We wind and assemble electric motors and supply them to builders of industrial robots. One of them needs a servo motor with pinion, brake and encoder, built into the main axis of a new arm.

1. An AC servo motor with a holding brake, a position encoder and an output pinion. We expect to sell 5,000 a year.
2. 3.5 kW at 2,000 rpm without a fan in 40 °C air, up to 3,000 rpm, with peaks of 50 N m. The cast aluminium gear housing it bolts to may take heat.
3. The customer's drive gives 200 V three-phase, 19 A continuous and 57 A peak, 24 V for the brake and 5 V for the encoder. It reads 2,500 lines a turn, an index and three commutation signals, all differential.
4. The housing has a 150 mm square pad, a 130 H7 bore for a 3 mm high spigot, and M10 bolts on a 165 mm circle, fitted from the motor's side. Only leads and their outlets may stand outside the pad's outline, on one side.
5. The pinion drives the customer's wheel: module 2, 20 degrees, 35 teeth, 24 mm face, centred 38 mm in front of the pad. It bears 780 N across the shaft and 340 N toward the motor. There is 75 mm of free depth in front of the pad.
6. At most 280 mm long behind the pad and 22 kg in all.
7. With the supply off it must hold 20 N m. The brake must still release when hot and on 21.6 V.
8. IP65, apart from the plugs. Leads are fixed to the motor and end in plugs.
9. Works cost of 400 euros at most.
10. Our largest press is 200 tonnes. We have one clean bench; the assembly floor is dusty.

**Design reasoning**

**What the axis asks for**

3.5 kW at 2,000 rpm (209 rad/s) is 16.7 N m. On the 35 mm pitch radius, the 50 N m peak makes 1,430 N along the pitch circle, or 1,520 N with the 20 degree pressure angle. That is nearly twice the stated 780 N, so I take 780 N as the running load for bearing life and 1,520 N as the short load for strength.

**Magnets instead of an induction rotor**

The pad limits the body to 150 mm. I make the frame 145 mm over its flats, with corner channels to let the M10 bolts and their washers in from behind. That leaves a 138 mm stator with an 80 mm bore.

Over 94 mm of rotor, rated torque needs a shear of 16.7 / (2π × 0.0395² × 0.094) = 18 kPa in the gap. An induction motor without a fan gives perhaps 10 kPa. It would need about 75 mm more rotor, and the motor would be some 327 mm long against 280. Permanent magnets it is, with eight poles and twelve tooth coils, whose end turns are short.

Each coil has 74 turns of 0.95 mm wire, with four coils in parallel per phase. At 19 A a coil carries 4.75 A, so the loading round the bore is 12 × 148 × 4.75 / 0.251 m = 34 kA/m. With about 0.9 T at the crest of the field and a winding factor of 0.87, the shear is 0.9 × 0.71 × 0.87 × 34 = 19 kPa. Turning the rotor's two rows apart to cut cogging costs about 3% of that, so it only just meets the need, and torque must be tested.

The back voltage is 16.7 × 314 / (3 × 19) = 92 V a phase at 3,000 rpm, or 159 V between lines. The rest of the 200 V must cover the drop in the winding.

**One stator ring, held hot and cold**

The core is 190 sheets of 0.5 mm M400-50A. Twelve separate teeth could be wound more tightly, but need joining into a true ring. A closed ring wound by needle already gets 74 × 0.71 = 52.5 mm² of copper into a 100 mm² coil window, so I keep the ring and its single die.

The stack is 0.07 to 0.27 mm larger than the frame's bore. At 180 °C the bore grows by about 0.5 mm and the stack drops in. In service, aluminium grows away from steel by 11e-6 × 138 = 0.0015 mm per kelvin, so the loosest fit is gone after a rise of 46 K. Epoxy potting therefore locks into a flute behind each tooth and bonds to the frame. It also carries heat out of the end turns.

**Rotor**

Sixteen 6 mm magnets sit on two eight-sided sintered sleeves, each 47 mm long. A sleeve's face is about 2,300 mm²; at 600 MPa it needs 140 tonnes, inside our 200. The two rows are turned 7.5 degrees apart, half the 15 degree cogging period.

At 3,000 rpm a 43 g magnet pulls outward with about 150 N, or 0.13 MPa on its bond. An aramid band holds it should the bond fail, at only 8 × 150 / (2π × 47 × 0.25) = 16 MPa. The running gap is 0.75 mm.

**Frame and shields**

Frame and shields weigh about 2.6 kg in aluminium. In cast iron they would weigh about 7 kg and take the motor past 22 kg.

The frame is a sawn 6063-T6 extrusion, bored and tapped. A die-cast tube, cored from both ends, would need 2.3 mm of draft a side, most of it to be bored away again. The flange and rear shield are A380 die castings. Their bearing seats and spigots are turned in one chucking, which keeps the bearings in line. This split serves the cost aim, because little beyond fitting faces and holes is machined.

**Shaft, bearings and pinion**

The front bearing is a 6307, 54.5 mm behind the middle of the teeth; the rear 6205 is 169 mm further back. The front one carries 780 × 223.5 / 169 = 1,030 N. With the 340 N of thrust that is about 1.3 kN equivalent, against a rating near 33 kN: (33 / 1.3)³ million turns, or over 100,000 hours at 2,000 rpm.

A keeper plate and a snap ring hold the front bearing both ways. The rear one floats on a wave washer, since frame and shaft differ by about 0.1 mm in length when 60 K warmer. Both run in steel bushes cast into the shields, so that hot aluminium opens their seats less.

The C45 shaft is 28 mm in the pinion. At the shoulder, 33 mm from the middle of the teeth, the peak force bends it with 50 N m, or 23 MPa. Thrust and torque bring that to about 35 MPa; even tripled for notches, it stays well under C45's fatigue limit of some 250 MPa. The tooth roots see 1,430 / (24 × 2 × 0.37) = 81 MPa and the flanks, even against an equal wheel, about 620 MPa; case-hardened teeth bear some 300 and 1,300. The key carries 50 / 0.014 = 3,570 N on about 79 mm², or 45 MPa. An M10 bolt and washer clamp the pinion to the shoulder.

**A brake that holds without power**

Nine springs of 109 N press an armature, a friction disc and a fixed plate together. Two faces at a mean radius of 47.7 mm and a friction of 0.28 hold 2 × 0.28 × 980 × 0.0477 = 26 N m. One face would hold 13, too little.

Hot and on 21.6 V, the 700-turn coil takes about 0.78 A. Across a gap of 0.4 mm, twice the new one, its poles of about 1,700 and 2,900 mm² pull some 1,250 N before losses in the iron. The springs then press with 936 N.

**An encoder that ignores the motor's bearings**

At a track radius of 14.5 mm, 2,500 lines are 0.036 mm apart. The rear bearing's play can reach about 0.05 mm hot, so a disc simply fixed to the shaft could wander by more than a line. The encoder therefore has its own matched pair of bearings, and a leaf spring lets its housing follow the shaft while stopping it from turning. As a unit it is built and tested on the clean bench. It goes onto the shaft's 1 in 10 taper with one M4 screw.

**Leads and sealing**

Three phase leads, an earth and two brake leads leave through a grommet in a die-cast box on top of the frame. The shielded encoder cable leaves through the cap's flat on the same side. Each lead has its own hole in the power grommet. O-rings seal both spigots, gaskets seal cap and box, and a lip seal sits behind the pinion.

Bearings, magnets, seals, wire, resin, glass disc, lamp and plugs are bought.

**Assembly and service**

1. Wind the stator, shrink it into the frame and pot it.
2. Build the rotor with the front flange and guide it in on a fixture.
3. Screw the brake to the rear shield. Turn the shaft until the hub's hexagon slips into the disc and the shield seats by hand; only then bolt it.
4. Plug in the brake through the outlet, fix the earth and close the box.
5. Wipe the motor down, its rear recess too, and move it to the clean bench. There fit the encoder, set its angle with the rotor held by direct current, and close the cap and its outlet.
6. Fit lip seal, key and pinion.

An M6 thread in the encoder's hub jacks it off the taper. Changing the brake means unplugging it through the outlet and removing encoder and rear shield, then setting the angle again. A potted stator cannot be rewound.

**Check against the brief**

- Yearly 5,000: the dies and moulds are chosen for it.
- 3.5 kW and 50 N m: to be tested; the calculation only just reaches the rated torque. At 57 A it leaves nothing for saturation, so the peak is not yet met. A field calculation must set the stack's length before release; 28 mm is free behind, but at about 0.11 kg per mm the 22 kg limit allows only some 18 mm.
- No fan, 40 °C: to be tested. The coils lose about 170 W hot. The frame's 0.1 m² sheds some 60 W at a 60 K rise, so most of the heat must leave through the flange. There is no temperature sensor; the drive must limit the current. Whether it can, and how warm the gear housing runs, is still to be asked of the customer.
- 3,000 rpm on 200 V: to be tested under load; the back voltage is 159 V between lines.
- Encoder signals: the code disc has the tracks asked for. The board's sensor and line drivers are not drawn and must be designed before release; to be tested with the drive.
- Pad and spigot: met; the flange is 150 mm square, and only the outlet box and leads stand outside it.
- Bolts: not yet met. A 20 mm washer has 0.02 mm of room beside the frame's channel, too little for the extrusion's tolerance, and spigot and threads leave the bolt no way to move aside. Washers of 18 mm (ISO 7092) would leave 1 mm; the customer must agree to them, or the channels must be deepened.
- Pinion and its loads: met by calculation, also at the 1,520 N peak.
- Depth in front: met, 66 mm to the bolt's head.
- Length behind: met, 252 mm.
- Mass: estimated at 20 kg, to be weighed.
- Holding 20 N m: not yet met. The calculation gives 25 N m at the worn gap, to be tested after bedding in. It needs a friction of 0.22 there, and greasy faces could fall below that and let the arm drop. Before release, a guard between the rear bearing and the disc has to be worked out to keep grease away; the model does not have it yet. The drive must also test the closed brake at 20 N m before each shift and lower the arm to rest if it slips; the customer hasn't yet confirmed that it can. The brake is for holding, not for regular stops.
- Release at 21.6 V: to be tested hot at a 0.4 mm gap, since losses in the iron take part of the calculated margin.
- IP65: to be tested. The leads are fixed and end in two plugs, which are outside it.
- 400 euros: not costed; parts, material and working time must be added up before release. The extruded frame, die castings, single stator die and sintered sleeves serve it.
- Press: met by calculation; a sleeve needs 140 tonnes.
- Clean bench: met as to dust; its time is still to be checked. A 1 mm gap round the encoder's hub is open to dust until the cap is on, so the encoder is not only built on the bench but also fitted, set and capped there. Whether the one bench has time for all 5,000 a year must still be checked: a single shift of some 1,700 hours leaves 20 minutes for each.

design.py (build123d, millimetres) builds the pieces and their assembly, and ends with product, the parts list, where each made piece names the folder of its shop programs. Its other words: bodies: what moves as one, the first standing still; joins: how the copies of a body hold; joints: a tree, each at 0 in the pose drawn; after: joints that move first; flexible: thin and springy; stops: copies that meet at the end of a range; springs: their two ends; cables: drawn only; order: each copy with the way it comes from, and how far; show: about six seconds of the product at work; stands: false if it is held, hung or bolted down; mounted: what a wall, door or bench holds; part_of: the larger machine; yearly: how many are made in a year; spec: the ratings, loads, sizes and flows of such a product; drives: what moves each axis; tolerances: datums, sizes and fits that matter, by piece. Part 1 of 3:

FILE: design.py
"""AC servo motor, 3.5 kW at 2,000 rpm, with holding brake, optical encoder, flying leads and pinion."""

import functools
import math

from build123d import *


# ---------------------------------------------------------------- sizes
# Names that end in _X are places along the shaft, counted from the mounting face toward the pinion.

STOCK = 0.6  # left on castings where they are machined
DRAFT = 1.5  # degrees, on die castings
CAST_R = 1
LEAD_IN = 0.5
SPIGOT_PLAY = 0.06
CORE_DRILL = {2.5: 2.05, 3: 2.5, 4: 3.3, 5: 4.2, 6: 5, 10: 8.5}
CLEAR_DRILL = {2.5: 2.9, 3: 3.4, 4: 4.5, 5: 5.5, 6: 6.6, 10: 11}
PITCH = {2.5: 0.45, 3: 0.5, 4: 0.7, 5: 0.8, 6: 1, 10: 1.5}

# Flange: 150 mm servo flange with a 130 h7 pilot and four 11 mm holes on a 165 mm circle
FLANGE_W, FLANGE_CORNER_D, FLANGE_T, FLANGE_PLATE_T, FLANGE_DRAFT = 150, 190, 18, 16.5, 1
AXIS_Z = FLANGE_W / 2
PILOT_D, PILOT_H = 130, 3
MOUNT_PCD, MOUNT_D, MOUNT_SINK_D = 165, 11, 12.6
MOUNT_EDGE = 0.5  # the holes' edges are broken in the mounting face
FLANGE_PAD_FROM, FLANGE_SEAT_D = 25, 143
FLANGE_WALL, FLANGE_RIM, FLANGE_RIB, FLANGE_RIBS, FLANGE_WEB_X = 4.5, 3.5, 2.5, 8, -0.5
FLANGE_HUB_D, SEAL_BOSS_D, SEAL_STOP_D, BEARING_RELIEF_D, BEARING_RELIEF = 92, 62, 48, 70, 0.5
KEEPER_PCD, KEEPER_BOSS_D, KEEPER_THREAD_L = 95, 12, 8
KEEPER_D, KEEPER_BORE, KEEPER_T, KEEPER_NIP = 108, 68, 3, 0.2
MOUNT_BOSS_D, FRONT_BOLT_SEAT_D, FRONT_BOLT_SEAT_X = 21, 11, -8

# Frame
FRAME_W, FRAME_L, FACE_W, CHANNEL_CUT = 145, 173, 94, 8.5  # the channels pass an ISO 7089 M10 washer
GROOVE_AT, GROOVE_W = 34, 6
FIN_PITCH, FIN_GAP, FIN_GAPS, FIN_LEAST, PROFILE_R = 9, 4, 8, 1, 0.4
FRAME_RAW_BORE, FRONT_BORE, FRAME_BORE = 135, 136, 138
BORE_LEAD = (0.6, 1.2)  # lead-in for the O-rings, across and along
BOLT_AT, BOLT_THREAD_L = (67.5, 42), 17
BOLT_R, BOLT_ANGLE = math.hypot(*BOLT_AT), math.degrees(math.atan2(BOLT_AT[1], BOLT_AT[0]))
FRAME_END_X = -FLANGE_T - FRAME_L
SPIGOT_L, ORING_CORD, ORING_AT, ORING_GROOVE_W, ORING_GROOVE_H = 6, 2, 3, 2.8, 1.5

# Rear shield
SHIELD_T, SHIELD_NOTCH_R, SHIELD_DRAFT = 8, 14, 1
BOLT_PAD_W, BOLT_PAD_L, BOLT_PAD_H, SPRING_WASHER_T = 10.5, 13.5, 1.5, 1.6
BACK_X = FRAME_END_X - SHIELD_T
SHIELD_WEB, SHIELD_RING_WALL, SHIELD_HUB_D, SHIELD_PILOT_L, SHIELD_FLOOR, SHAFT_HOLE_D = 6, 5, 63, 6, 6, 18
BRAKE_PCD, BRAKE_SCREW_ANGLE, BRAKE_BOSS_D = 127, 30, 10
CAP_SPIGOT_D, CAP_SPIGOT_L, RECESS_D = 70, 6, 64
DIMPLE_AT, DIMPLE_D, DIMPLE_H = (38, 56), 8, 0.3

# Bearings and seal: bore, outside, width
FRONT_BEARING, REAR_BEARING, LIP_SEAL = (35, 80, 21), (25, 52, 15), (35, 52, 7)
FRONT_BEARING_X, REAR_BEARING_X = -6, -178  # their front faces
COLLAR_X = FRONT_BEARING_X - FRONT_BEARING[2]
REAR_BEARING_END_X = REAR_BEARING_X - REAR_BEARING[2]
BEARING_GRIP, WAVE_ROOM, SEAL_GRIP = 0.01, 2, 0.25
BUSH_WALL, BUSH_SHORT = 2.5, 1  # the steel bushes stop short of each face of their bearings
ENCODER_X = REAR_BEARING_END_X - WAVE_ROOM - SHIELD_FLOOR

# Stator
TEETH, FIRST_TOOTH = 12, 15
STATOR_BORE, SHRINK_FIT, SHEET_T, SHEETS, STACK_X = 80, 0.1, 0.5, 190, -43
STACK_L = SHEETS * SHEET_T  # held within half a sheet: the stack is pressed, measured and made up to length
TOOTH_W, TOOTH_FROM, TOOTH_TO, SLOT_FLOOR, SLOT_MOUTH, SLOT_R = 12, 42.5, 62.2, 61.5, 3.4, 0.5
PEG_AT, PEG_HOLE_D = 64, 3
FLUTE_W, FLUTE_AT = 4, 67.5  # a flute behind each tooth, which the resin fills
LINER_T, LINER_PROUD, LINER_LIP = 0.25, 2.5, 3.6  # the lips cover the teeth's tips up to the mouth
WEDGE_T, WEDGE_WEB, WEDGE_PLAY = 0.8, 1.2, 0.2
SADDLE_H, SADDLE_R, CAP_LIP, CAP_WALL, CAP_TAIL = 3.5, 1, (18, 1.5, 10), (29, 2.2, 11), (8, 66)  # the tail leaves 0.8 for the stub of its gate
PEG_D, PEG_L, BOARD_PEG_D, BOARD_PEG_L, MOULD_DRAFT = 2.8, 4, 2, 2.4, 1
BOARD_PEG_AT = TOOTH_TO + CAP_WALL[1] / 2
WIRE_D, NEEDLE_LANE, COIL_PLAY, END_TURN_H, COIL_END_AT, COIL_TIP = 0.95, 3.2, 0.2, 6.5, (4.5, 55.5), 0.8  # the winder's needle is 2.8 across
BOARD_T, STAR_BOARD_D, STAR_BOARD_BORE, COIL_HOLE_D, LEAD_HOLE_D = 1.6, 133, 87, 1.25, 2.8
STAR_BOARD_X = STACK_X - STACK_L - CAP_WALL[2]
LEAD_PADS = [(-9, 61.5), (0, 62), (9, 61.5)]
HEAD_BORE, HEAD_D, FRONT_COVER, REAR_COVER = 81.8, 133.6, 1, 2.1  # the winding's heads, and the resin over caps and solder joints

# Rotor
POLES, ROWS, ROW_L, ROW_SKEW = 8, 2, 47, 7.5
ROW_X = STACK_X - (STACK_L - ROWS * ROW_L) / 2
SLEEVE_AF, SLEEVE_BORE, SLEEVE_GRIP = 66, 40, 0.04
GUIDE_PLAY, KEYWAY_PLAY = 0.1, 0.1  # a sleeve finds the key on a loose guide, before it reaches its seat
KEYWAY_ANGLE = ROW_SKEW / 2  # the second sleeve goes on the other way round, which skews the rows
PUTTY, PUTTY_AT = (20, 8, 4.5), 27.5
ROTOR_D, MAGNET_W, MAGNET_CROWN_W, MAGNET_EDGE, BAND_T = 78, 25, 12, 2, 0.25
KEY_W, KEY_H, KEYSEAT_H, KEYWAY_H = 8, 7, 4, 3.3  # DIN 6885 A
SHAFT_D, SHAFT_PLAY, SHAFT_TIP_X, PINION_X, COLLAR_D = 28, 0.01, 48, 5, 44
HUB_SEAT_D, HUB_X, HUB_L, STUB_D = 30, -150, 22, 16
TAPER_D, TAPER_RATE, TAPER_FROM, TAPER_MOUTH, TAPER_TO = 9, 0.1, 2.5, 5, 16  # 9 mm encoder taper, 1 in 10; both cones are gauged to 0.1 along the axis
RING_T, RING_GROOVE_W = 1.5, 1.6  # DIN 471
FRONT_RING_ROOT, HUB_RING_ROOT = 33, 28.6
END_THREAD_L, TAPER_THREAD_L = 22, 10.5
KEYS = {"pinion": (26, 32, SHAFT_D), "rotor": (-97, 100, SLEEVE_BORE), "hub": (HUB_X - HUB_L / 2, 18, HUB_SEAT_D)}  # middle, length, shaft

# Pinion
MODULE, PINION_TEETH, PRESSURE_ANGLE, BACKLASH, PINION_L, PINION_FACE = 2, 35, 20, 0.1, 45, 24
PINION_TIP_D = MODULE * (PINION_TEETH + 2)
PINION_HUB_D, END_WASHER_D, END_WASHER_T = 46, 36, 6

# Brake: 980 N on two faces at a mean radius of 47.7 hold 26 N m at a friction of 0.28; hot and on 21.6 V it releases up to a gap of 0.4
BRAKE_D, BRAKE_BACK_D, BRAKE_BODY_L, BRAKE_FLANGE_D, BRAKE_FLANGE_T, BRAKE_BACK_GAP = 126, 115, 23, 136, 4, 1
BRAKE_BACK_X = BACK_X + SHIELD_WEB + BRAKE_BACK_GAP
BRAKE_FLANGE_AT = FRAME_END_X + SPIGOT_L - BRAKE_BACK_X
BRAKE_BORE, BRAKE_RELIEF_D, BRAKE_PILOT = SHIELD_HUB_D + 0.05, 66, (9, 15)
FIELD_BORE, FIELD_D, FIELD_DEPTH, FIELD_SLOT_W, FIELD_SLOT_H = 80, 104, 18, 8, 6
SCALLOP_D, BRAKE_PLATE_FLAT = 10, 58  # ways for the brake's screws, and for the phase leads
SPRING_PCD, SPRING_POCKET_D, SPRING_D, SPRING_WIRE, SPRING_L = 115, 8.5, 8, 1.4, 13.5
SPRING_COILS, SPRING_FREE_L, SPACER_EDGE = 5.5, 17.9, 0.3
SPACER_ANGLES = [45, 165, 285]
SPRING_ANGLES = [a + 30 * k for a in SPACER_ANGLES for k in (1, 2, 3)]
AIR_GAP, ARMATURE_T, BRAKE_PLATE_T, BRAKE_PLATE_BORE = 0.2, 5, 4, 80
DISC_T, DISC_D, DISC_BAND_BORE, DISC_RELIEF = 5, 105, 85, 0.5
SPACER_D, SPACER_L, SPACER_HOLE_D, SPACER_THREAD_L, SINK_D = 8, AIR_GAP + ARMATURE_T + DISC_T, 8.3, 8, 9
POLE_X = BRAKE_BACK_X + BRAKE_BODY_L
HUB_AF, HUB_CORNER_R, HUB_HEX_L, HUB_NECK_D, DISC_PLAY, HUB_PLAY = 54, 6, 15, 44, 0.3, 0.03
HUB_NOSE_D, HUB_NOSE_ANGLE = 50, 35  # the round nose enters the disc at any angle and up to 2 off centre; the spacers leave the disc 1
BRAKE_SOCKET_AT, BRAKE_SOCKET, BRAKE_PLUG, BRAKE_PLUG_PITCH = 59.5, (7.4, 7, 5.8), (5.9, 9, 4.2), 2.5

# Encoder, a unit on bearings of its own: heights from its seat in the rear shield, toward the cap
COUPLING_T, COUPLING_H, COUPLING_R, COUPLING_W, COUPLING_LEG_AT = 0.25, 3.5, 1, 20, 22.5
COUPLING_L, COUPLING_BORE, COUPLING_SCREW_AT, COUPLING_PAD_D, COUPLING_HOLE_D = 38, 18, 16.5, 6, 2.7
COUPLING_SPAN = 2 * COUPLING_SCREW_AT + COUPLING_PAD_D
STRAP_W, STRAP_L, STRAP_SLOT_W = 2, 30, 3
FOOT_SCREW_AT, FOOT_TO, FOOT_THREAD_L, PHASING = 28.5, 31.7, 5.5, 12  # the feet's slots trim the commutation by so many degrees each way
HOUSING_D, HOUSING_FROM, HOUSING_H, HOUSING_WALL, HOUSING_FLOOR = 50, 5, 29.5, 2.5, 8
ENCODER_BEARING, BOND_LINE, BARREL_D, BARREL_H, BARREL_BORE, BARREL_RELIEF_D = (15, 24, 5), 0.02, 29, 17.5, 19.5, 22
ENCODER_SHOULDER = HOUSING_FROM + 2 * ENCODER_BEARING[2]
BOARD_PCD, BOARD_SCREW_ANGLE, BOARD_BOSS_D, BOARD_THREAD_L, BOARD_BORE, BOARD_HOLE_D = 44, 30, 5.4, 6.5, 14, 2.7
TRACK_R, TOWER_D, TOWER_H, LAMP_SEAT, LAMP_SEAT_D, LAMP_SLOT_W, LAMP_SLOT_H, LAMP_SLOT_L = 14.5, 9, 23.5, 3.5, 5.9, 3, 7, 5
LAMP_D, LAMP_L, LAMP_FLANGE_D, LAMP_FLANGE_T, LAMP_TAB = 4.7, 5.5, 5.4, 0.5, 1  # TO-46, whose flange may be 5.84
LAMP_PADS, LAMP_HOLE_D = [(-4, 20), (4, 20)], 0.8
CODE_DISC_D, CODE_DISC_BORE, CODE_DISC_T, CODE_DISC_AT = 33, 14, 1, 26.5  # 1.1 under the sensor
BOSS_D, BOSS_RIM_D, BOSS_RIM_T, BOSS_SPIGOT_H, BOSS_NOSE_D, BOSS_TOP = 17.5, 19, 2, 1.7, 12, 30  # the rim passes the barrel's bore
BOSS_FLOOR, BOSS_SEAT, BOSS_SEAT_D, JACK_D, BOSS_SLOT_W, BOSS_SLOT_H = TAPER_TO + 1, 23, 8.5, 6, 2, 1.5
SOCKET_AT, SOCKET, PLUG = -14, (22, 5, 4.3), (20, 7, 3)  # JST GH, 15 ways

# Encoder cap and its outlet
CAP_D, CAP_L, CAP_WALL_T, CAP_EDGE_R, CAP_FLAT_W, CAP_FLAT_AT = 76, 52, 2.5, 1, 43, 39
CAP_BORE, CAP_ROOF_T, CAP_RIB_W, CAP_RIB_H = 70.6, 3.2, 9, 6.3
CAP_FOOT_D, CAP_FOOT_H, CAP_GASKET_T = 6.6, 1, 1.5  # the feet stop the gasket's squeeze
CAP_EAR_W, CAP_EAR_L, CAP_EAR_T, CAP_EAR_R, CAP_BROW_W, CAP_BROW_T = 81, 58, 3.4, 4, 54, 4.2
CAP_SCREWS = (73, 48)
ENCODER_OUTLET_AT, WINDOW_W, WINDOW_FROM = 35.5, 9, 8
PLATE_T, PLATE_RISE, PLATE_CHANNEL_W, PLATE_SLOPE_W, PLATE_NOSE_R, PLATE_FOOT = 1, 1.5, 15, 2, 9, 0.5
PLATE_W, PLATE_WING, PLATE_NECK_W = 40, (11.5, 18, 29), 22
PLATE_SCREW_AT, PLATE_SCREW_GAP = 23, 32
INSERT_D, INSERT_L, INSERT_HOLE_L = 5, 4, 5  # M4 heat-set insert
PAD_W, NECK_D, NECK_H, ENCODER_CABLE_D = 14, 10, 12, 6.5
BEAD_FROM, BEAD_W, BEAD_H, CABLE_GRIP = 0.75, 1, 0.4, 0.3
PLATE_NECK_HOLE_D = NECK_D + 0.2

# Power outlet
OUTLET_X, BOX_L, BOX_W, BOX_H, BOX_OFFSET, BOX_R, BOX_DRAFT = -166, 55.5, 45, 12.2, 4.2, 2.5, 2
BOX_SCREWS, BOX_SEAT_D, BOX_SEAT_H = 35, 6.2, 1.5
BOX_WALL, BOX_BOSS_D, BOX_HOLE_D, LEAD_WAY_D, LEAD_WAY_EDGE = 2.5, 10, 16, 24, 0.8
GASKET_T, GASKET_SET, GASKET_WEB, BOX_COLLAR_D, GASKET_HOLE_D = 1, 0.8, 3.3, 5.4, 5.6  # collars stop the gasket's squeeze
GROMMET_D, GROMMET_T, GROMMET_FOOT_D, GROMMET_NECK_D, GROMMET_NECK_H = 24, 2, 15.5, 13, 20
GROMMET_BORE, GROMMET_BORE_H, GROMMET_WAIST_D, GROMMET_BARB_D, GROMMET_BARB_H = 11.4, 5, 16.9, 19.4, 2
EARTH_AT, EARTH_SCREW_L, LUG_T, LUG_L = (-146, 8), 5, 0.8, 10
LEAD_D, BRAKE_LEAD_D, SLEEVING_BORE, SLEEVING_T = 3.4, 1.8, 12.7, 0.4
LEAD_AT, BRAKE_LEAD_AT, LEAD_GRIP, LEAD_BUNCH = 2.1, 4.7, 0.94, 0.84  # the leads' holes in the grommet
LEAD_SEATS = [(i * LEAD_AT, j * LEAD_AT) for i, j in ((1, -1), (-1, -1), (-1, 1), (1, 1))]
BRAKE_LEAD_SEATS = [(-BRAKE_LEAD_AT, 0), (0, -BRAKE_LEAD_AT)]
TOP_Z = AXIS_Z + FRAME_W / 2
BOX_TOP_Z = TOP_Z + GASKET_SET + BOX_H
LABEL_X, LABEL_L, LABEL_W, LABEL_T = -77, 51, 38, 0.2
TIE_W, TIE_T, TIE_HEAD = 2.5, 0.9, 4.5

# The ways of the power sleeve (x, y, z, and how far it is flattened) and the encoder cable
SLEEVING_WAY = [
    (OUTLET_X, 0, BOX_TOP_Z + 8, 0), (OUTLET_X, 0, BOX_TOP_Z + 14, 0), (OUTLET_X, 0, BOX_TOP_Z + 20, 0), (-164, 1, 188, 0.2), (-158, 2, 194, 0.6),
    (-149, 4, 197, 1.1), (-137, 7, 198, 0), (-126, 13, 199, 0.3), (-118, 22, 199, 1.1), (-108, 33, 198, 0.6), (-96, 46, 195, 0.4),
    (-83, 61, 188, 0.4), (-65, 73, 175, 0.4), (-40, 85, 152, 0.3), (-12, 93, 122, 0), (12, 95, 88, 0), (24, 95, 60, 0), (25, 95, 38, 0),
    (16, 96, 20, 0), (0, 97, 11, 0), (-18, 98, 8, 0), (-34, 98, 8, 0)]
ENCODER_WAY = [
    (-228, 9, 147), (-221, 20, 170), (-214, 34, 189), (-202, 49, 200), (-190, 58, 204), (-170, 64, 205), (-124, 73, 199), (-73, 78, 190), (-44, 82, 178),
    (-22, 83, 160), (-11, 82, 137), (-5, 82, 113), (-8, 81, 80), (-20, 81, 45), (-40, 81, 17), (-64, 81, 8), (-84, 85, 7)]
POWER_PLUG_AT, POWER_PLUG, POWER_PLUG_PITCH = (-58, 98), (28, 22, 16), 6.4
ENCODER_PLUG_AT, ENCODER_PLUG = (-104, 89), (24, 22, 14)


# ---------------------------------------------------------------- helpers

def lean(length, degrees=DRAFT):
    """How far a drafted wall leans over a length."""
    return length * math.tan(math.radians(degrees))


def polar(radius, degrees):
    return radius * math.cos(math.radians(degrees)), radius * math.sin(math.radians(degrees))


def half_section(points):
    """The face of (radius, z) points that a round piece is revolved from; a third number rounds that corner."""
    face = Face(Wire.make_polygon([p[:2] for p in points]))
    for r, z, radius in (p for p in points if len(p) == 3):
        face = face.fillet_2d(radius, face.vertices().sort_by_distance((r, z, 0))[:1])
    return Plane.XZ * face


def ring_section(bore, outside, z0, z1, edge=0.0):
    """Half section of a plain ring, with broken edges if asked."""
    a, b = bore / 2, outside / 2
    if not edge:
        return half_section([(a, z0), (b, z0), (b, z1), (a, z1)])
    return half_section([(a + edge, z0), (b - edge, z0), (b, z0 + edge), (b, z1 - edge), (b - edge, z1), (a + edge, z1), (a, z1 - edge), (a, z0 + edge)])


def drilled_depth(size, length):
    """Full-diameter depth of the core hole under a blind thread."""
    return length + 3 * PITCH[size]


@functools.cache
def tapped_hole(size, length):
    """A blind thread and its core hole, from z = 0 downward."""
    core, deep = CORE_DRILL[size] / 2, drilled_depth(size, length)
    with BuildPart() as hole:
        revolve(half_section([(0, 0), (size / 2, 0), (size / 2, -length), (core, -length), (core, -deep), (0, -deep - lean(core, 20))]), Axis.Z)
    return hole.part


def keyway_sketch(bore, angle=0.0, play=0.0):
    """A hub's DIN 6885 keyway, turned from +y by an angle."""
    with BuildSketch() as keyway:
        Rectangle(KEY_W + play, bore / 2 + KEYWAY_H, rotation=angle, align=(Align.CENTER, Align.MIN))
    return keyway.sketch


UP = (Align.CENTER, Align.CENTER, Align.MIN)
DOWN = (Align.CENTER, Align.CENTER, Align.MAX)
BOLT_PLACES = [polar(BOLT_R, BOLT_ANGLE + 90 * k) for k in range(4)]
MOUNT_PLACES = [polar(MOUNT_PCD / 2, 45 + 90 * k) for k in range(4)]
KEEPER_PLACES = [polar(KEEPER_PCD / 2, 45 + 90 * k) for k in range(4)]
BRAKE_PLACES = [polar(BRAKE_PCD / 2, BRAKE_SCREW_ANGLE + 120 * k) for k in range(3)]
SPACER_PLACES = [polar(SPRING_PCD / 2, a) for a in SPACER_ANGLES]
SPRING_PLACES = [polar(SPRING_PCD / 2, a) for a in SPRING_ANGLES]
BOARD_PLACES = [polar(BOARD_PCD / 2, BOARD_SCREW_ANGLE + 120 * k) for k in range(3)]
FOOT_PLACES = [(-FOOT_SCREW_AT, 0), (FOOT_SCREW_AT, 0)]
COUPLING_PLACES = [(0, -COUPLING_SCREW_AT), (0, COUPLING_SCREW_AT)]
CAP_PLACES = [(i * CAP_SCREWS[0] / 2, j * CAP_SCREWS[1] / 2) for i in (-1, 1) for j in (-1, 1)]
BOX_PLACES = [(i * BOX_SCREWS / 2, j * BOX_SCREWS / 2) for i in (-1, 1) for j in (-1, 1)]
PLATE_PLACES = [(-PLATE_SCREW_AT, j * PLATE_SCREW_GAP / 2) for j in (-1, 1)]
TOOTH_ANGLES = [FIRST_TOOTH + 360 / TEETH * k for k in range(TEETH)]


# ---------------------------------------------------------------- frame and end shields

def frame_section():
    """The extruded section: a tube with four faces, corner channels, grooves and side fins."""
    half, face = FRAME_W / 2, FACE_W / 2
    floor = lambda across: min(math.sqrt(half ** 2 - across ** 2), half - FIN_LEAST)
    with BuildSketch() as section:
        Rectangle(FRAME_W, FACE_W)
        Rectangle(FACE_W, FRAME_W)
        for turn in range(0, 360, 90):
            Polygon((face, face), (face + CHANNEL_CUT, face), (face, face + CHANNEL_CUT), rotation=turn, align=None)
        for turn in (0, 180):
            for side in (-1, 1):
                a, b = side * (GROOVE_AT - GROOVE_W / 2), side * (GROOVE_AT + GROOVE_W / 2)
                add(Rot(0, 0, turn) * Face(Wire.make_polygon([(a, floor(a)), (b, floor(b)), (b, half), (a, half)][::side])), mode=Mode.SUBTRACT)
            for k in range(FIN_GAPS):
                middle = (k - (FIN_GAPS - 1) / 2) * FIN_PITCH
                a, b = middle - FIN_GAP / 2, middle + FIN_GAP / 2
                add(Rot(0, 0, turn) * Face(Wire.make_polygon([(floor(a), a), (half, a), (half, b), (floor(b), b)])), mode=Mode.SUBTRACT)
        fillet(section.vertices(), PROFILE_R)
        Circle(FRAME_RAW_BORE / 2, mode=Mode.SUBTRACT)
    return section.sketch


# The frame's bore, from the rear end to the front end; the stator stops on the step.
FRAME_BORE_PROFILE = [
    (FRAME_BORE / 2 + BORE_LEAD[0], -FRAME_L), (FRAME_BORE / 2, -FRAME_L + BORE_LEAD[1]), (FRAME_BORE / 2, STACK_X + FLANGE_T),
    (FRONT_BORE / 2, STACK_X + FLANGE_T), (FRONT_BORE / 2, -BORE_LEAD[1]), (FRONT_BORE / 2 + BORE_LEAD[0], 0)]


def make_frame():
    with BuildPart() as frame:
        extrude(frame_section(), -FRAME_L)
        revolve(half_section([(0, -FRAME_L), *FRAME_BORE_PROFILE, (0, 0)]), Axis.Z, mode=Mode.SUBTRACT)
        with Locations(*[Pos(x, y) for x, y in BOLT_PLACES], *[Pos(x, y, -FRAME_L) * Rot(180, 0, 0) for x, y in BOLT_PLACES]):
            add(tapped_hole(6, BOLT_THREAD_L), mode=Mode.SUBTRACT)
        # The way for the leads, four box screws and the earth screw, all under the box
        top = Plane((0, FRAME_W / 2, OUTLET_X + FLANGE_T), (0, 0, 1), (0, 1, 0))
        with BuildSketch(top):
            Circle(LEAD_WAY_D / 2)
            with Locations(*BOX_PLACES):
                Circle(3 / 2)
            with Locations((EARTH_AT[0] - OUTLET_X, EARTH_AT[1])):
                Circle(4 / 2)
        extrude(amount=-FRAME_W / 4, mode=Mode.SUBTRACT)
        with Locations(top):
            Cone(LEAD_WAY_D / 2, LEAD_WAY_D / 2 + LEAD_WAY_EDGE, LEAD_WAY_EDGE, align=DOWN, mode=Mode.SUBTRACT)
    return frame.part


def spigot_profile(bore, face, way):
    """A spigot for that bore, from its end back to the face that it stands on."""
    r = (bore - SPIGOT_PLAY) / 2
    return [(r - LEAD_IN, face + way * SPIGOT_L), (r, face + way * (SPIGOT_L - LEAD_IN)), (r, face)]


def make_bearing_bush(bearing):
    """A knurled steel seat that is cast into its shield"""
    _, bore, width = bearing
    with BuildPart() as bush:
        revolve(ring_section(bore, bore + 2 * BUSH_WALL, 0, width - 2 * BUSH_SHORT), Axis.Z)
    return bush.part


def make_front_bearing_bush():
    return make_bearing_bush(FRONT_BEARING)


def make_rear_bearing_bush():
    return make_bearing_bush(REAR_BEARING)


FLANGE_HUB_X = COLLAR_X + KEEPER_NIP
FRONT_BUSH_X = COLLAR_X + BUSH_SHORT
SEAL_X = PILOT_H - LIP_SEAL[2]
FLANGE_BEARING_R = FRONT_BEARING[1] / 2
FLANGE_BEARING_PROFILE = [
    (FLANGE_BEARING_R + LEAD_IN, FLANGE_HUB_X), (FLANGE_BEARING_R, FRONT_BUSH_X), (FLANGE_BEARING_R, FRONT_BEARING_X),
    (BEARING_RELIEF_D / 2, FRONT_BEARING_X), (BEARING_RELIEF_D / 2, FRONT_BEARING_X + BEARING_RELIEF),
    (SEAL_STOP_D / 2, FRONT_BEARING_X + BEARING_RELIEF), (SEAL_STOP_D / 2, SEAL_X)]
FLANGE_SEAL_PROFILE = [(LIP_SEAL[1] / 2 + LEAD_IN, PILOT_H), (LIP_SEAL[1] / 2, PILOT_H - 2 * LEAD_IN), (LIP_SEAL[1] / 2, SEAL_X), (SEAL_STOP_D / 2, SEAL_X)]
PILOT_PROFILE = [(PILOT_D / 2 - LEAD_IN, PILOT_H), (PILOT_D / 2, PILOT_H - LEAD_IN), (PILOT_D / 2, 0), (FLANGE_CORNER_D / 2, 0)]
FRONT_SPIGOT_PROFILE = [*spigot_profile(FRONT_BORE, -FLANGE_T, -1), (FLANGE_CORNER_D / 2, -FLANGE_T)]


def flange_outline(inset=0.0):
    with BuildSketch() as outline:
        Rectangle(FLANGE_W - 2 * inset, FLANGE_W - 2 * inset)
        Circle(FLANGE_CORNER_D / 2 - inset, mode=Mode.INTERSECT)
    return outline.sketch


def flange_pockets():
    """What is cored out of the flange's front: round the hub, and between pilot and rim"""
    top, floor, corner = PILOT_H + 2 * STOCK, FLANGE_WALL - FLANGE_PLATE_T, 1.6 * CAST_R
    with BuildSketch() as plan:  # drawn smaller by the radius of its corners
        add(flange_outline(FLANGE_RIM + corner))
        Circle(PILOT_D / 2 + 1.5 + corner, mode=Mode.SUBTRACT)
        Circle(PILOT_D / 2 - FLANGE_RIM - corner)
        Circle(FLANGE_HUB_D / 2 - 1 + corner, mode=Mode.SUBTRACT)
        for places, d in ((MOUNT_PLACES, MOUNT_BOSS_D), (BOLT_PLACES, FRONT_BOLT_SEAT_D + 2 * FLANGE_RIM - 1)):
            with Locations(*places):
                Circle(d / 2 + corner, mode=Mode.SUBTRACT)
        with PolarLocations(0, FLANGE_RIBS):
            Rectangle(FLANGE_W, FLANGE_RIB + 2 * corner, align=(Align.MIN, Align.CENTER), mode=Mode.SUBTRACT)
    with BuildPart() as pockets:
        for face in plan.faces():
            extrude(Pos(0, 0, top) * Face(face.outer_wire().offset_2d(corner)), top - floor, (0, 0, -1), taper=DRAFT)
        fillet(pockets.edges().group_by(Axis.Z)[0], CAST_R)
    return pockets.part


@functools.cache
def flange_casting():
    """The front flange as it leaves the die, with its stock."""
    back, top, hub_end = -FLANGE_PLATE_T, PILOT_H + STOCK, FLANGE_HUB_X - STOCK
    spigot_end, seat = -FLANGE_T - SPIGOT_L - STOCK, -FLANGE_T - STOCK
    hub, rim, pilot, spigot = FLANGE_HUB_D / 2, PILOT_D / 2 - FLANGE_RIM - 1, PILOT_D / 2 + STOCK, FRONT_BORE / 2 + STOCK
    bore, bore_end, seal = FLANGE_BEARING_R, FRONT_BEARING_X - STOCK / 2, SEAL_STOP_D / 2 - STOCK / 2
    bush_end = FRONT_BEARING_X - BUSH_SHORT
    slope = lean(FLANGE_PLATE_T, 2)
    with BuildPart() as casting:
        extrude(Pos(0, 0, back) * flange_outline(), FLANGE_PLATE_T + STOCK, (0, 0, 1), taper=FLANGE_DRAFT)
        Cylinder(PILOT_D / 2, 4 * FLANGE_T, mode=Mode.SUBTRACT)
        # Pilot, seal boss, bearing hub and spigot
        revolve(half_section([
            (pilot + slope / 3, 0), (pilot, top), (rim, top), (rim - slope / 2, FLANGE_WEB_X, CAST_R),
            (SEAL_BOSS_D / 2 + slope / 2, FLANGE_WEB_X, CAST_R), (SEAL_BOSS_D / 2, top), (seal, top), (seal - slope, bore_end), (bore - STOCK, bore_end),
            (bore, bush_end), (bore, FRONT_BUSH_X), (bore + LEAD_IN, hub_end),
            (hub - slope, hub_end), (hub, back, CAST_R), (spigot - FLANGE_WALL - slope, back, CAST_R), (spigot - FLANGE_WALL, spigot_end),
            (spigot, spigot_end), (spigot + slope / 3, seat, STOCK), (FLANGE_SEAT_D / 2, seat), (FLANGE_SEAT_D / 2 + slope / 3, back)]), Axis.Z)
        # Pads under the frame's ribs
        with BuildSketch(Plane.XY.offset(back).reverse()):
            for turn in range(0, 360, 90):
                for side in (-1, 1):
                    a, b = side * FLANGE_PAD_FROM, side * FACE_W / 2
                    inner = math.sqrt((spigot + 1) ** 2 - a ** 2), FACE_W / 2 + CHANNEL_CUT / 2
                    add(Rot(0, 0, turn) * Face(Wire.make_polygon([(a, inner[0]), (b, inner[1]), (b, FLANGE_W / 2), (a, FLANGE_W / 2)][::side])))
        extrude(amount=back - seat, taper=2 * DRAFT)
        add(flange_pockets(), mode=Mode.SUBTRACT)
        # Bosses for the keeper's screws, and cored seats and holes for all screws
        with Locations(*[(x, y, hub_end) for x, y in KEEPER_PLACES]):
            Cone(KEEPER_BOSS_D / 2 - 2 * slope, KEEPER_BOSS_D / 2 - slope, back - hub_end, align=UP)
            Cone((CORE_DRILL[4] - STOCK) / 2, (CORE_DRILL[4] - STOCK - slope) / 2, KEEPER_THREAD_L, align=UP, mode=Mode.SUBTRACT)
        add(Pos(0, 0, FRONT_BUSH_X) * make_front_bearing_bush(), mode=Mode.SUBTRACT)
        for places, d, low, high in (
                (BOLT_PLACES, FRONT_BOLT_SEAT_D, FRONT_BOLT_SEAT_X, STOCK), (BOLT_PLACES, CLEAR_DRILL[6] - 2 * STOCK - slope, back, FRONT_BOLT_SEAT_X),
                (MOUNT_PLACES, MOUNT_D - 2 * STOCK - slope, back, STOCK)):
            with Locations(*[(x, y, low) for x, y in places]):
                Cone(d / 2, d / 2 + lean(high - low, 2), high - low, align=UP, mode=Mode.SUBTRACT)
    return casting.part


def make_front_flange():
    far, ahead, behind = FLANGE_CORNER_D / 2, PILOT_H + 2 * STOCK, FLANGE_HUB_X - 2 * STOCK
    spigot_end, groove = -FLANGE_T - SPIGOT_L, -FLANGE_T - ORING_AT
    with BuildPart() as flange:
        add(flange_casting())
        revolve(half_section([(0, SEAL_X), *FLANGE_SEAL_PROFILE[::-1], *PILOT_PROFILE, (far, ahead), (0, ahead)]), Axis.Z, mode=Mode.SUBTRACT)
        between = KEEPER_PCD / 2 + KEEPER_BOSS_D
        revolve(half_section([
            (0, SEAL_X), *FLANGE_BEARING_PROFILE[::-1], (between, FLANGE_HUB_X), (between, spigot_end),
            *FRONT_SPIGOT_PROFILE, (far, behind), (0, behind)]), Axis.Z, mode=Mode.SUBTRACT)
        revolve(ring_section(FRONT_BORE - 2 * ORING_GROOVE_H, FRONT_BORE, groove - ORING_GROOVE_W / 2, groove + ORING_GROOVE_W / 2), Axis.Z, mode=Mode.SUBTRACT)
        for places, d in ((MOUNT_PLACES, MOUNT_D), (BOLT_PLACES, CLEAR_DRILL[6])):
            with Locations(*places):
                Hole(d / 2)
        with Locations(*[(x, y, -FLANGE_PLATE_T) for x, y in MOUNT_PLACES]):
            Cone(MOUNT_SINK_D / 2, MOUNT_D / 2, (MOUNT_SINK_D - MOUNT_D) / 2, align=UP, mode=Mode.SUBTRACT)
        with Locations(*MOUNT_PLACES):
            Cone(MOUNT_D / 2, MOUNT_D / 2 + MOUNT_EDGE, MOUNT_EDGE, align=DOWN, mode=Mode.SUBTRACT)
        with Locations(*[Pos(x, y, FLANGE_HUB_X) * Rot(180, 0, 0) for x, y in KEEPER_PLACES]):
            add(tapped_hole(4, KEEPER_THREAD_L), mode=Mode.SUBTRACT)
    return flange.part


# The rear shield's origin lies in its joint with the frame.
SHIELD_HUB_TOP = REAR_BEARING_X + LEAD_IN - FRAME_END_X
SHIELD_BORE_END = REAR_BEARING_END_X - WAVE_ROOM - FRAME_END_X
SHIELD_SEAT = ENCODER_X - FRAME_END_X
SHIELD_WEB_TOP = SHIELD_WEB - SHIELD_T
SHIELD_END = -SHIELD_T - CAP_SPIGOT_L
SHIELD_BEARING_R = REAR_BEARING[1] / 2
SHIELD_BUSH = (REAR_BEARING_END_X + BUSH_SHORT - FRAME_END_X, REAR_BEARING_X - BUSH_SHORT - FRAME_END_X)
SHIELD_BEARING_PROFILE = [
    (SHIELD_BEARING_R + LEAD_IN, SHIELD_HUB_TOP), (SHIELD_BEARING_R, SHIELD_BUSH[1] + LEAD_IN), (SHIELD_BEARING_R, SHIELD_BORE_END),
    (SHAFT_HOLE_D / 2, SHIELD_BORE_END), (SHAFT_HOLE_D / 2, SHIELD_SEAT)]
SHIELD_HUB_PROFILE = [(SHIELD_HUB_D / 2 - LEAD_IN, SHIELD_HUB_TOP), (SHIELD_HUB_D / 2, SHIELD_HUB_TOP - LEAD_IN), (SHIELD_HUB_D / 2, SHIELD_HUB_TOP - SHIELD_PILOT_L)]
REAR_SPIGOT_PROFILE = [*spigot_profile(FRAME_BORE, 0, 1), (FLANGE_CORNER_D / 2, 0)]
SHIELD_RECESS_PROFILE = [(RECESS_D / 2 + LEAD_IN, SHIELD_END), (RECESS_D / 2, SHIELD_END + LEAD_IN), (RECESS_D / 2, SHIELD_SEAT), (SHAFT_HOLE_D / 2, SHIELD_SEAT)]


@functools.cache
def shield_casting():
    """The rear shield as it leaves the die, with its stock."""
    slope, stock = lean(SHIELD_T, 2.5), STOCK / 2
    spigot, ring, top = FRAME_BORE / 2 + stock, FRAME_BORE / 2 - SHIELD_RING_WALL, SPIGOT_L + STOCK
    hub, bore, hole = SHIELD_HUB_D / 2 + stock, SHIELD_BEARING_R, SHAFT_HOLE_D / 2 - stock
    rim, recess = CAP_SPIGOT_D / 2 - slope, RECESS_D / 2 - stock
    with BuildPart() as casting:
        with BuildSketch(Plane.XY.offset(STOCK).reverse()) as outline:
            Rectangle(FRAME_W, FACE_W)
            Rectangle(FACE_W, FRAME_W)
            fillet(outline.vertices().sort_by_distance((0, 0, 0))[:4], SHIELD_NOTCH_R)
        extrude(amount=SHIELD_T + STOCK, taper=SHIELD_DRAFT)
        Cylinder(ring + 1, 4 * SHIELD_T, mode=Mode.SUBTRACT)
        # Spigots, bearing hub and encoder seat
        revolve(half_section([
            (spigot + 2 * STOCK + slope, -SHIELD_T), (spigot + 2 * STOCK + slope, STOCK), (spigot + slope, STOCK, STOCK), (spigot, top),
            (ring, top), (ring - slope, SHIELD_WEB_TOP, CAST_R), (hub + slope, SHIELD_WEB_TOP, CAST_R),
            (hub, SHIELD_HUB_TOP + STOCK), (bore + LEAD_IN, SHIELD_HUB_TOP + STOCK), (bore, SHIELD_BUSH[1] + LEAD_IN),
            (bore, SHIELD_BUSH[0]), (bore - slope, SHIELD_BORE_END + STOCK, STOCK), (hole - slope, SHIELD_BORE_END + STOCK),
            (hole, SHIELD_SEAT - STOCK), (recess - slope, SHIELD_SEAT - STOCK, STOCK), (recess, SHIELD_END - STOCK), (rim - STOCK - LEAD_IN, SHIELD_END - STOCK),
            (rim, SHIELD_END + LEAD_IN), (rim + slope, -SHIELD_T, LEAD_IN)]), Axis.Z)
        add(Pos(0, 0, SHIELD_BUSH[0]) * make_rear_bearing_bush(), mode=Mode.SUBTRACT)
        with Locations(*[(x, y, SHIELD_WEB_TOP) for x, y in BRAKE_PLACES]):
            Cone(BRAKE_BOSS_D / 2 + slope, BRAKE_BOSS_D / 2, top - SHIELD_WEB_TOP, align=UP)
        # Cored leads for the drills
        for places, d, high in ((BRAKE_PLACES, CORE_DRILL[5] - STOCK, top), (BOLT_PLACES, CLEAR_DRILL[6] - STOCK, STOCK)):
            with Locations(*[(x, y, high) for x, y in places]):
                Cone(d / 2 - slope, d / 2, high + SHIELD_T - FLANGE_WALL, align=DOWN, mode=Mode.SUBTRACT)
        # Pads under the bolts' heads
        edge = lean(SHIELD_T + STOCK, SHIELD_DRAFT)
        with BuildSketch(Plane.XY.offset(-SHIELD_T)) as pads:
            with PolarLocations(0, 4):
                with Locations((FRAME_W / 2 - edge, FACE_W / 2 - edge)):
                    Rectangle(BOLT_PAD_W, BOLT_PAD_L, align=Align.MAX)
        extrude(pads.sketch, BOLT_PAD_H, (0, 0, -1), taper=2 * DRAFT)
        with Locations((*DIMPLE_AT, -SHIELD_T)):
            Cone(DIMPLE_D / 2, DIMPLE_D / 2 - DIMPLE_H, DIMPLE_H, align=UP, mode=Mode.SUBTRACT)
    return casting.part


def make_rear_shield():
    far, ahead, behind = FLANGE_CORNER_D / 2, SHIELD_HUB_TOP + 2 * STOCK, SHIELD_END - 2 * STOCK
    with BuildPart() as shield:
        add(shield_casting())
        hub, rim = SHIELD_HUB_D / 2 + 2, CAP_SPIGOT_D / 2 + 2
        revolve(half_section([
            (0, SHIELD_SEAT), *SHIELD_BEARING_PROFILE[::-1], *SHIELD_HUB_PROFILE, (hub, SHIELD_HUB_TOP - SHIELD_PILOT_L), (hub, SPIGOT_L),
            *REAR_SPIGOT_PROFILE, (far, ahead), (0, ahead)]), Axis.Z, mode=Mode.SUBTRACT)
        revolve(half_section([(0, SHIELD_SEAT), *SHIELD_RECESS_PROFILE[::-1], (rim, SHIELD_END), (rim, behind), (0, behind)]), Axis.Z, mode=Mode.SUBTRACT)
        revolve(ring_section(FRAME_BORE - 2 * ORING_GROOVE_H, FRAME_BORE, ORING_AT - ORING_GROOVE_W / 2, ORING_AT + ORING_GROOVE_W / 2), Axis.Z, mode=Mode.SUBTRACT)
        for places, d in ((BOLT_PLACES, CLEAR_DRILL[6]), (BRAKE_PLACES, 5), (CAP_PLACES, 3)):
            with Locations(*places):
                Hole(d / 2)
        with Locations(*[Pos(x, y, SHIELD_SEAT) * Rot(180, 0, 0) for x, y in FOOT_PLACES]):
            add(tapped_hole(3, FOOT_THREAD_L), mode=Mode.SUBTRACT)
    return shield.part


def make_bearing_keeper():
    with BuildPart() as keeper:
        revolve(ring_section(KEEPER_BORE, KEEPER_D, 0, KEEPER_T), Axis.Z)
        with Locations(*[(x, y, KEEPER_T) for x, y in KEEPER_PLACES]):
            CounterSinkHole(CLEAR_DRILL[4] / 2, SINK_D / 2, counter_sink_angle=90)
    return keeper.part


# ---------------------------------------------------------------- stator

def in_slot(points):
    """Where points of a tooth along +y lie when the slot beside it lies along +y."""
    return [tuple(Vector(p).rotate(Axis.Z, 180 / TEETH))[:2] for p in points]


def slot_corners(inset=0.0):
    """One side of the slot that lies along +y: under the tooth's tip, and up its flank to the flat floor."""
    half, flank = 180 / TEETH, TOOTH_W / 2 + inset
    floor = (SLOT_FLOOR - inset) / math.cos(math.radians(half)) - lean(flank, half)
    return in_slot([(TOOTH_W / 2 + LINER_LIP, TOOTH_FROM + inset), (flank, TOOTH_FROM + inset), (flank, floor)])


def both_sides(side):
    return side + [(-x, y) for x, y in side[::-1]]


def slot_outline():
    """A slot with its mouth, which runs on into the bore."""
    lip, corner, *rest = slot_corners()
    mouth = corner[1] + (-SLOT_MOUTH / 2 - corner[0]) * (lip[1] - corner[1]) / (lip[0] - corner[0])
    side = [(-SLOT_MOUTH / 2, STATOR_BORE / 2 - 1), (-SLOT_MOUTH / 2, mouth), corner, *rest]
    return both_sides(side)


def stack_outline(d):
    """The stack's rim, with a flute behind each tooth."""
    with BuildSketch() as outline:
        Circle(d / 2)
        with PolarLocations(FLUTE_AT, TEETH, FIRST_TOOTH):
            RectangleRounded(FLUTE_W, FLUTE_W, SLOT_R, align=(Align.MIN, Align.CENTER), mode=Mode.SUBTRACT)
    return outline.sketch


def make_stator_lamination():
    """One ring, whose teeth are wound by a needle through the slots' mouths."""
    with BuildSketch() as slot:
        Polygon(*slot_outline()[::-1], align=None)
        fillet([v for v in slot.vertices() if abs(v.X) > SLOT_MOUTH], SLOT_R)
    with BuildPart() as sheet:
        with BuildSketch():
            add(stack_outline(FRAME_BORE + SHRINK_FIT))
            Circle(STATOR_BORE / 2, mode=Mode.SUBTRACT)
            with PolarLocations(0, TEETH):
                add(slot.sketch, mode=Mode.SUBTRACT)
            with PolarLocations(PEG_AT, TEETH, FIRST_TOOTH):
                Circle(PEG_HOLE_D / 2, mode=Mode.SUBTRACT)
        extrude(amount=SHEET_T)
    return sheet.part


def liner_section():
    outer, inner = slot_corners(), slot_corners(LINER_T)
    with BuildSketch() as section:
        Polygon(*both_sides(outer)[::-1], *both_sides(inner), align=None)
        for side, radius in ((outer, SLOT_R + LINER_T), (inner, SLOT_R)):
            fillet([section.vertices().sort_by_distance((*p, 0))[0] for p in both_sides(side)[1:-1]], radius)
    return section.sketch


def make_slot_liner():
    with BuildPart() as liner:
        extrude(liner_section(), STACK_L + 2 * LINER_PROUD, (0, 0, 1))
    return liner.part


WEDGE_FROM = TOOTH_FROM + LINER_T
WEDGE_PROUD = SADDLE_H + END_TURN_H


def wedge_section():
    """A foot that laps both lips of the liner and shuts the slot, and a web that parts the two phases in the needle's lane."""
    half, toe, back = 180 / TEETH, TOOTH_W / 2 + LINER_T + SLOT_R, WEDGE_FROM + WEDGE_T
    root = lean(back, half) - WEDGE_WEB / 2 / math.cos(math.radians(half))
    side = [*in_slot([(toe, WEDGE_FROM), (toe, back), (root, back)]), (-WEDGE_WEB / 2, SLOT_FLOOR - LINER_T - WEDGE_PLAY)]
    with BuildSketch() as section:
        Polygon(*both_sides(side)[::-1], (0, WEDGE_FROM / math.cos(math.radians(half))), align=None)
    return section.sketch


def make_slot_wedge():
    with BuildPart() as wedge:
        extrude(wedge_section(), STACK_L + 2 * WEDGE_PROUD, (0, 0, 1))
    return wedge.part


def make_tooth_cap():
    """Lies on the end of a tooth, which runs along +y, and carries the end turns."""
    from_y = (Align.CENTER, Align.MIN)
    with BuildPart() as cap:
        with BuildSketch():
            with Locations((0, TOOTH_FROM - CAP_LIP[1] / 2)):
                Rectangle(TOOTH_W, BOARD_PEG_AT - TOOTH_FROM + CAP_LIP[1] / 2, align=from_y)
        extrude(amount=SADDLE_H, taper=MOULD_DRAFT)
        fillet(cap.edges().filter_by(Axis.Y).group_by(Axis.Z)[-1], SADDLE_R)
        for (width, thick, high), start in ((CAP_LIP, TOOTH_FROM - CAP_LIP[1]), (CAP_WALL, TOOTH_TO), ((CAP_TAIL[0], CAP_TAIL[1] - BOARD_PEG_AT, SADDLE_H), BOARD_PEG_AT)):
            with BuildSketch():
                with Locations((0, start)):
                    Rectangle(width, thick, align=from_y)
            extrude(amount=high, taper=MOULD_DRAFT)
        with Locations((0, PEG_AT, 0)):
            Cone(PEG_D / 2 - lean(PEG_L, 2), PEG_D / 2, PEG_L, align=DOWN)
        with Locations((0, BOARD_PEG_AT, CAP_WALL[2])):
            Cone(BOARD_PEG_D / 2 - lean(CAP_WALL[2], MOULD_DRAFT), BOARD_PEG_D / 2 - lean(CAP_WALL[2], 2), BOARD_PEG_L, align=UP)
    return cap.part


def make_coil():
    """74 turns on a tooth along +y, with both ends led up to the connection board; z = 0 is the stack's rear face."""
    across = lambda y: Plane((0, y, -STACK_L / 2), (1, 0, 0), (0, 1, 0))
    near, far, inside = WEDGE_FROM + WEDGE_T + COIL_PLAY, TOOTH_TO - LINER_T - COIL_PLAY, STACK_L + 2 * SADDLE_H
    with BuildPart() as coil:
        for y in (near, far):
            half = lean(y, 180 / TEETH) - NEEDLE_LANE / 2 / math.cos(math.pi / TEETH)
            with BuildSketch(across(y)):
                RectangleRounded(2 * half, inside + 2 * END_TURN_H, END_TURN_H)
        loft()
        for side in (-1, 1):
            outward = Vector(polar(1, 90 + side * 180 / TEETH))
            split(bisect_by=Plane(outward * (SLOT_FLOOR - LINER_T - COIL_PLAY), z_dir=outward), keep=Keep.BOTTOM)
        with BuildSketch(across(TOOTH_FROM)):
            RectangleRounded(TOOTH_W + 2 * LINER_T, inside, SADDLE_R)
        extrude(amount=TOOTH_TO - TOOTH_FROM, mode=Mode.SUBTRACT)
        with Locations(*[(side * COIL_END_AT[0], COIL_END_AT[1], SADDLE_H + END_TURN_H / 2) for side in (-1, 1)]):
            Cylinder(WIRE_D / 2, CAP_WALL[2] + BOARD_T + COIL_TIP - SADDLE_H - END_TURN_H / 2, align=UP)
    return coil.part


def on_tooth(angle, x, y):
    """Where a point of the tooth along +y lies on the tooth at that angle."""
    return tuple(Vector(x, y).rotate(Axis.Z, angle - 90))[:2]


def make_connection_board():
    with BuildPart() as board:
        with BuildSketch():
            Circle(STAR_BOARD_D / 2)
            Circle(STAR_BOARD_BORE / 2, mode=Mode.SUBTRACT)
            with Locations(*[on_tooth(a, side * COIL_END_AT[0], COIL_END_AT[1]) for a in TOOTH_ANGLES for side in (-1, 1)]):
                Circle(COIL_HOLE_D / 2, mode=Mode.SUBTRACT)
            with PolarLocations(BOARD_PEG_AT, TEETH, FIRST_TOOTH):
                Circle(BOARD_PEG_D / 2, mode=Mode.SUBTRACT)
            with Locations(*LEAD_PADS):
                Circle(LEAD_HOLE_D / 2, mode=Mode.SUBTRACT)
        extrude(amount=BOARD_T)
    return board.part

def make_stator_potting():
    """Cast in the frame round a mandrel: it bonds the stack to the frame, is keyed in the flutes, and buries both heads and the board; z = 0 is the stack's rear face."""
    rear, front = CAP_WALL[2] + BOARD_T + COIL_TIP, -STACK_L - CAP_WALL[2]
    with BuildPart() as resin:
        # The resin in the slots and between the turns is left undrawn
        revolve(ring_section(STATOR_BORE, FRAME_BORE, 0, rear + REAR_COVER), Axis.Z)
        revolve(ring_section(STATOR_BORE, FRONT_BORE, front - FRONT_COVER, -STACK_L), Axis.Z)
        revolve(ring_section(HEAD_BORE, HEAD_D, front, rear), Axis.Z, mode=Mode.SUBTRACT)
        with BuildSketch():
            Circle(FRAME_BORE / 2)
            add(stack_outline(FRAME_BORE + SHRINK_FIT), mode=Mode.SUBTRACT)
        extrude(amount=STACK_L, dir=(0, 0, -1))
        with Locations((0, 0, front)), PolarLocations(BOARD_PEG_AT, TEETH, FIRST_TOOTH):
            Cylinder(BOARD_PEG_D / 2, FRONT_COVER, align=DOWN, mode=Mode.SUBTRACT)
        with Locations(*[(x, y, rear) for x, y in LEAD_PADS]):
            Cylinder(LEAD_D / 2 + COIL_PLAY, REAR_COVER, align=UP, mode=Mode.SUBTRACT)
        with BuildSketch(Plane((-EARTH_AT[1], FRAME_W / 2, STACK_X - STACK_L - EARTH_AT[0]), (0, 0, 1), (0, 1, 0))):  # a plug keeps the earth screw's room
            Circle(CLEAR_DRILL[4] / 2)
        extrude(amount=-EARTH_SCREW_L, mode=Mode.SUBTRACT)
    return resin.part


# ---------------------------------------------------------------- rotor

def taper_r(height):
    """Radius of the encoder taper at a height over the encoder's seat."""
    return (TAPER_D - (height - TAPER_MOUTH) * TAPER_RATE) / 2


SHAFT_END_X, ROWS_END_X = ENCODER_X - TAPER_TO, ROW_X - ROWS * ROW_L
# The shaft's steps from the pinion end: diameter, and where the step ends
SHAFT_STEPS = [
    (SHAFT_D - SHAFT_PLAY, PINION_X), (FRONT_BEARING[0] + BEARING_GRIP, COLLAR_X), (COLLAR_D, ROW_X), (SLEEVE_BORE + SLEEVE_GRIP, ROWS_END_X),
    (SLEEVE_BORE - GUIDE_PLAY, HUB_X), (HUB_SEAT_D - HUB_PLAY, REAR_BEARING_X), (REAR_BEARING[0] + BEARING_GRIP, REAR_BEARING_END_X - LEAD_IN), (STUB_D, ENCODER_X - TAPER_FROM)]
SHAFT_GROOVES = [(FRONT_RING_ROOT, FRONT_BEARING_X, FRONT_BEARING_X + RING_GROOVE_W), (HUB_RING_ROOT, HUB_X - HUB_L - RING_GROOVE_W, HUB_X - HUB_L)]


def shaft_profile(stock=0.0):
    """The shaft's outline from the pinion end to the taper's tip; stock is left on the seats that are ground."""
    points, start = [], SHAFT_TIP_X
    for d, end in SHAFT_STEPS:
        r = d / 2 + stock * (d not in (COLLAR_D, STUB_D))
        inner = d / 2 - LEAD_IN
        points += [(inner, start), (r, start - (r - inner))] if start >= COLLAR_X else [(r, start - LEAD_IN * (start == ROWS_END_X))]
        points += [(r, end + r - inner), (inner, end)] if end <= ROW_X and end != ROWS_END_X else [(r, end)]
        start = end
    tip = taper_r(TAPER_TO - LEAD_IN)
    return points + [(taper_r(TAPER_FROM) + stock, start), (tip + stock, SHAFT_END_X + LEAD_IN + stock), (tip - LEAD_IN, SHAFT_END_X)]


def make_shaft():
    with BuildPart() as shaft:
        revolve(half_section([(0, SHAFT_TIP_X), *shaft_profile(), (0, SHAFT_END_X)]), Axis.Z)
        for root, z0, z1 in SHAFT_GROOVES:
            revolve(ring_section(root, COLLAR_D, z0, z1), Axis.Z, mode=Mode.SUBTRACT)
        for middle, length, d in KEYS.values():
            with BuildSketch(Plane((0, d / 2 - KEYSEAT_H, middle), (0, 0, 1), (0, 1, 0))):
                SlotOverall(length, KEY_W)
            extrude(amount=KEY_H, mode=Mode.SUBTRACT)
        with Locations((0, 0, SHAFT_TIP_X)):
            add(tapped_hole(10, END_THREAD_L), mode=Mode.SUBTRACT)
        with Locations(Pos(0, 0, SHAFT_END_X) * Rot(180, 0, 0)):
            add(tapped_hole(4, TAPER_THREAD_L), mode=Mode.SUBTRACT)
    return shaft.part


def bore_lead_ins(bore, length, land=0.0):
    """Half sections of the chamfers at both mouths of a bore; a pressed chamfer ends in a land."""
    r, deep = bore / 2 + LEAD_IN, LEAD_IN - land
    return [half_section([(0, z), (r, z), (r - deep, z + way * deep), (0, z + way * deep)]) for z, way in ((0, 1), (length, -1))]


def make_rotor_sleeve(bore=SLEEVE_BORE):
    with BuildPart() as sleeve:
        with BuildSketch():
            RegularPolygon(SLEEVE_AF / 2, POLES, major_radius=False, rotation=180 / POLES)
            Circle(bore / 2, mode=Mode.SUBTRACT)
            add(keyway_sketch(SLEEVE_BORE, KEYWAY_ANGLE, KEYWAY_PLAY), mode=Mode.SUBTRACT)
        extrude(amount=ROW_L)
        for mouth in bore_lead_ins(SLEEVE_BORE, ROW_L, 0.1):
            revolve(mouth, Axis.Z, mode=Mode.SUBTRACT)
    return sleeve.part


def make_magnet():
    """A crowned magnet on the sleeve's flat along +y."""
    flat, half, crown = SLEEVE_AF / 2, MAGNET_W / 2, MAGNET_CROWN_W / 2
    shoulder = math.sqrt((ROTOR_D / 2) ** 2 - crown ** 2)
    with BuildPart() as magnet:
        with BuildSketch():
            with BuildLine():
                Polyline((-crown, shoulder), (-half, flat + MAGNET_EDGE), (-half, flat), (half, flat), (half, flat + MAGNET_EDGE), (crown, shoulder))
                ThreePointArc((crown, shoulder), (0, ROTOR_D / 2), (-crown, shoulder))
            make_face()
        extrude(amount=ROW_L, dir=(0, 0, 1))
    return magnet.part


def make_rotor_band():
    with BuildPart() as band:
        revolve(ring_section(ROTOR_D, ROTOR_D + 2 * BAND_T, 0, ROWS * ROW_L), Axis.Z)
    return band.part


def make_balancing_putty():
    """One dab on each end of the rotor makes up for the play round the keys."""
    with BuildPart() as putty:
        with BuildSketch():
            SlotOverall(*PUTTY[:2])
        extrude(amount=PUTTY[2])
        fillet(putty.edges().group_by(Axis.Z)[-1], PUTTY[2] / 3)
    return putty.part


def tooth_gap():
    """One involute gap of the pinion, along +x."""
    pitch_r = MODULE * PINION_TEETH / 2
    base, root, past = pitch_r * math.cos(math.radians(PRESSURE_ANGLE)), pitch_r - 1.25 * MODULE, pitch_r + 1.25 * MODULE
    involute = lambda r: math.tan(math.acos(base / r)) - math.acos(base / r)
    half = lambda r: math.degrees((math.pi * MODULE / 2 + BACKLASH) / 2 / pitch_r + involute(r) - involute(pitch_r))
    flank = [polar(r, half(r)) for r in (base + (past - base) * (k / 6) ** 1.5 for k in range(7))]
    foot = polar(root, half(base))
    with BuildSketch() as gap:
        with BuildLine():
            Spline(*flank)
            Spline(*[(x, -y) for x, y in flank])
            Polyline(flank[0], foot, (foot[0], -foot[1]), (flank[0][0], -flank[0][1]))
            Line(flank[-1], (flank[-1][0], -flank[-1][1]))
        make_face()
    return gap.sketch


PINION_PROFILE = [
    (PINION_HUB_D / 2 - LEAD_IN, 0), (PINION_HUB_D / 2, LEAD_IN), (PINION_HUB_D / 2, PINION_L - PINION_FACE), (PINION_TIP_D / 2 - LEAD_IN, PINION_L - PINION_FACE),
    (PINION_TIP_D / 2, PINION_L - PINION_FACE + LEAD_IN), (PINION_TIP_D / 2, PINION_L - LEAD_IN), (PINION_TIP_D / 2 - LEAD_IN, PINION_L)]
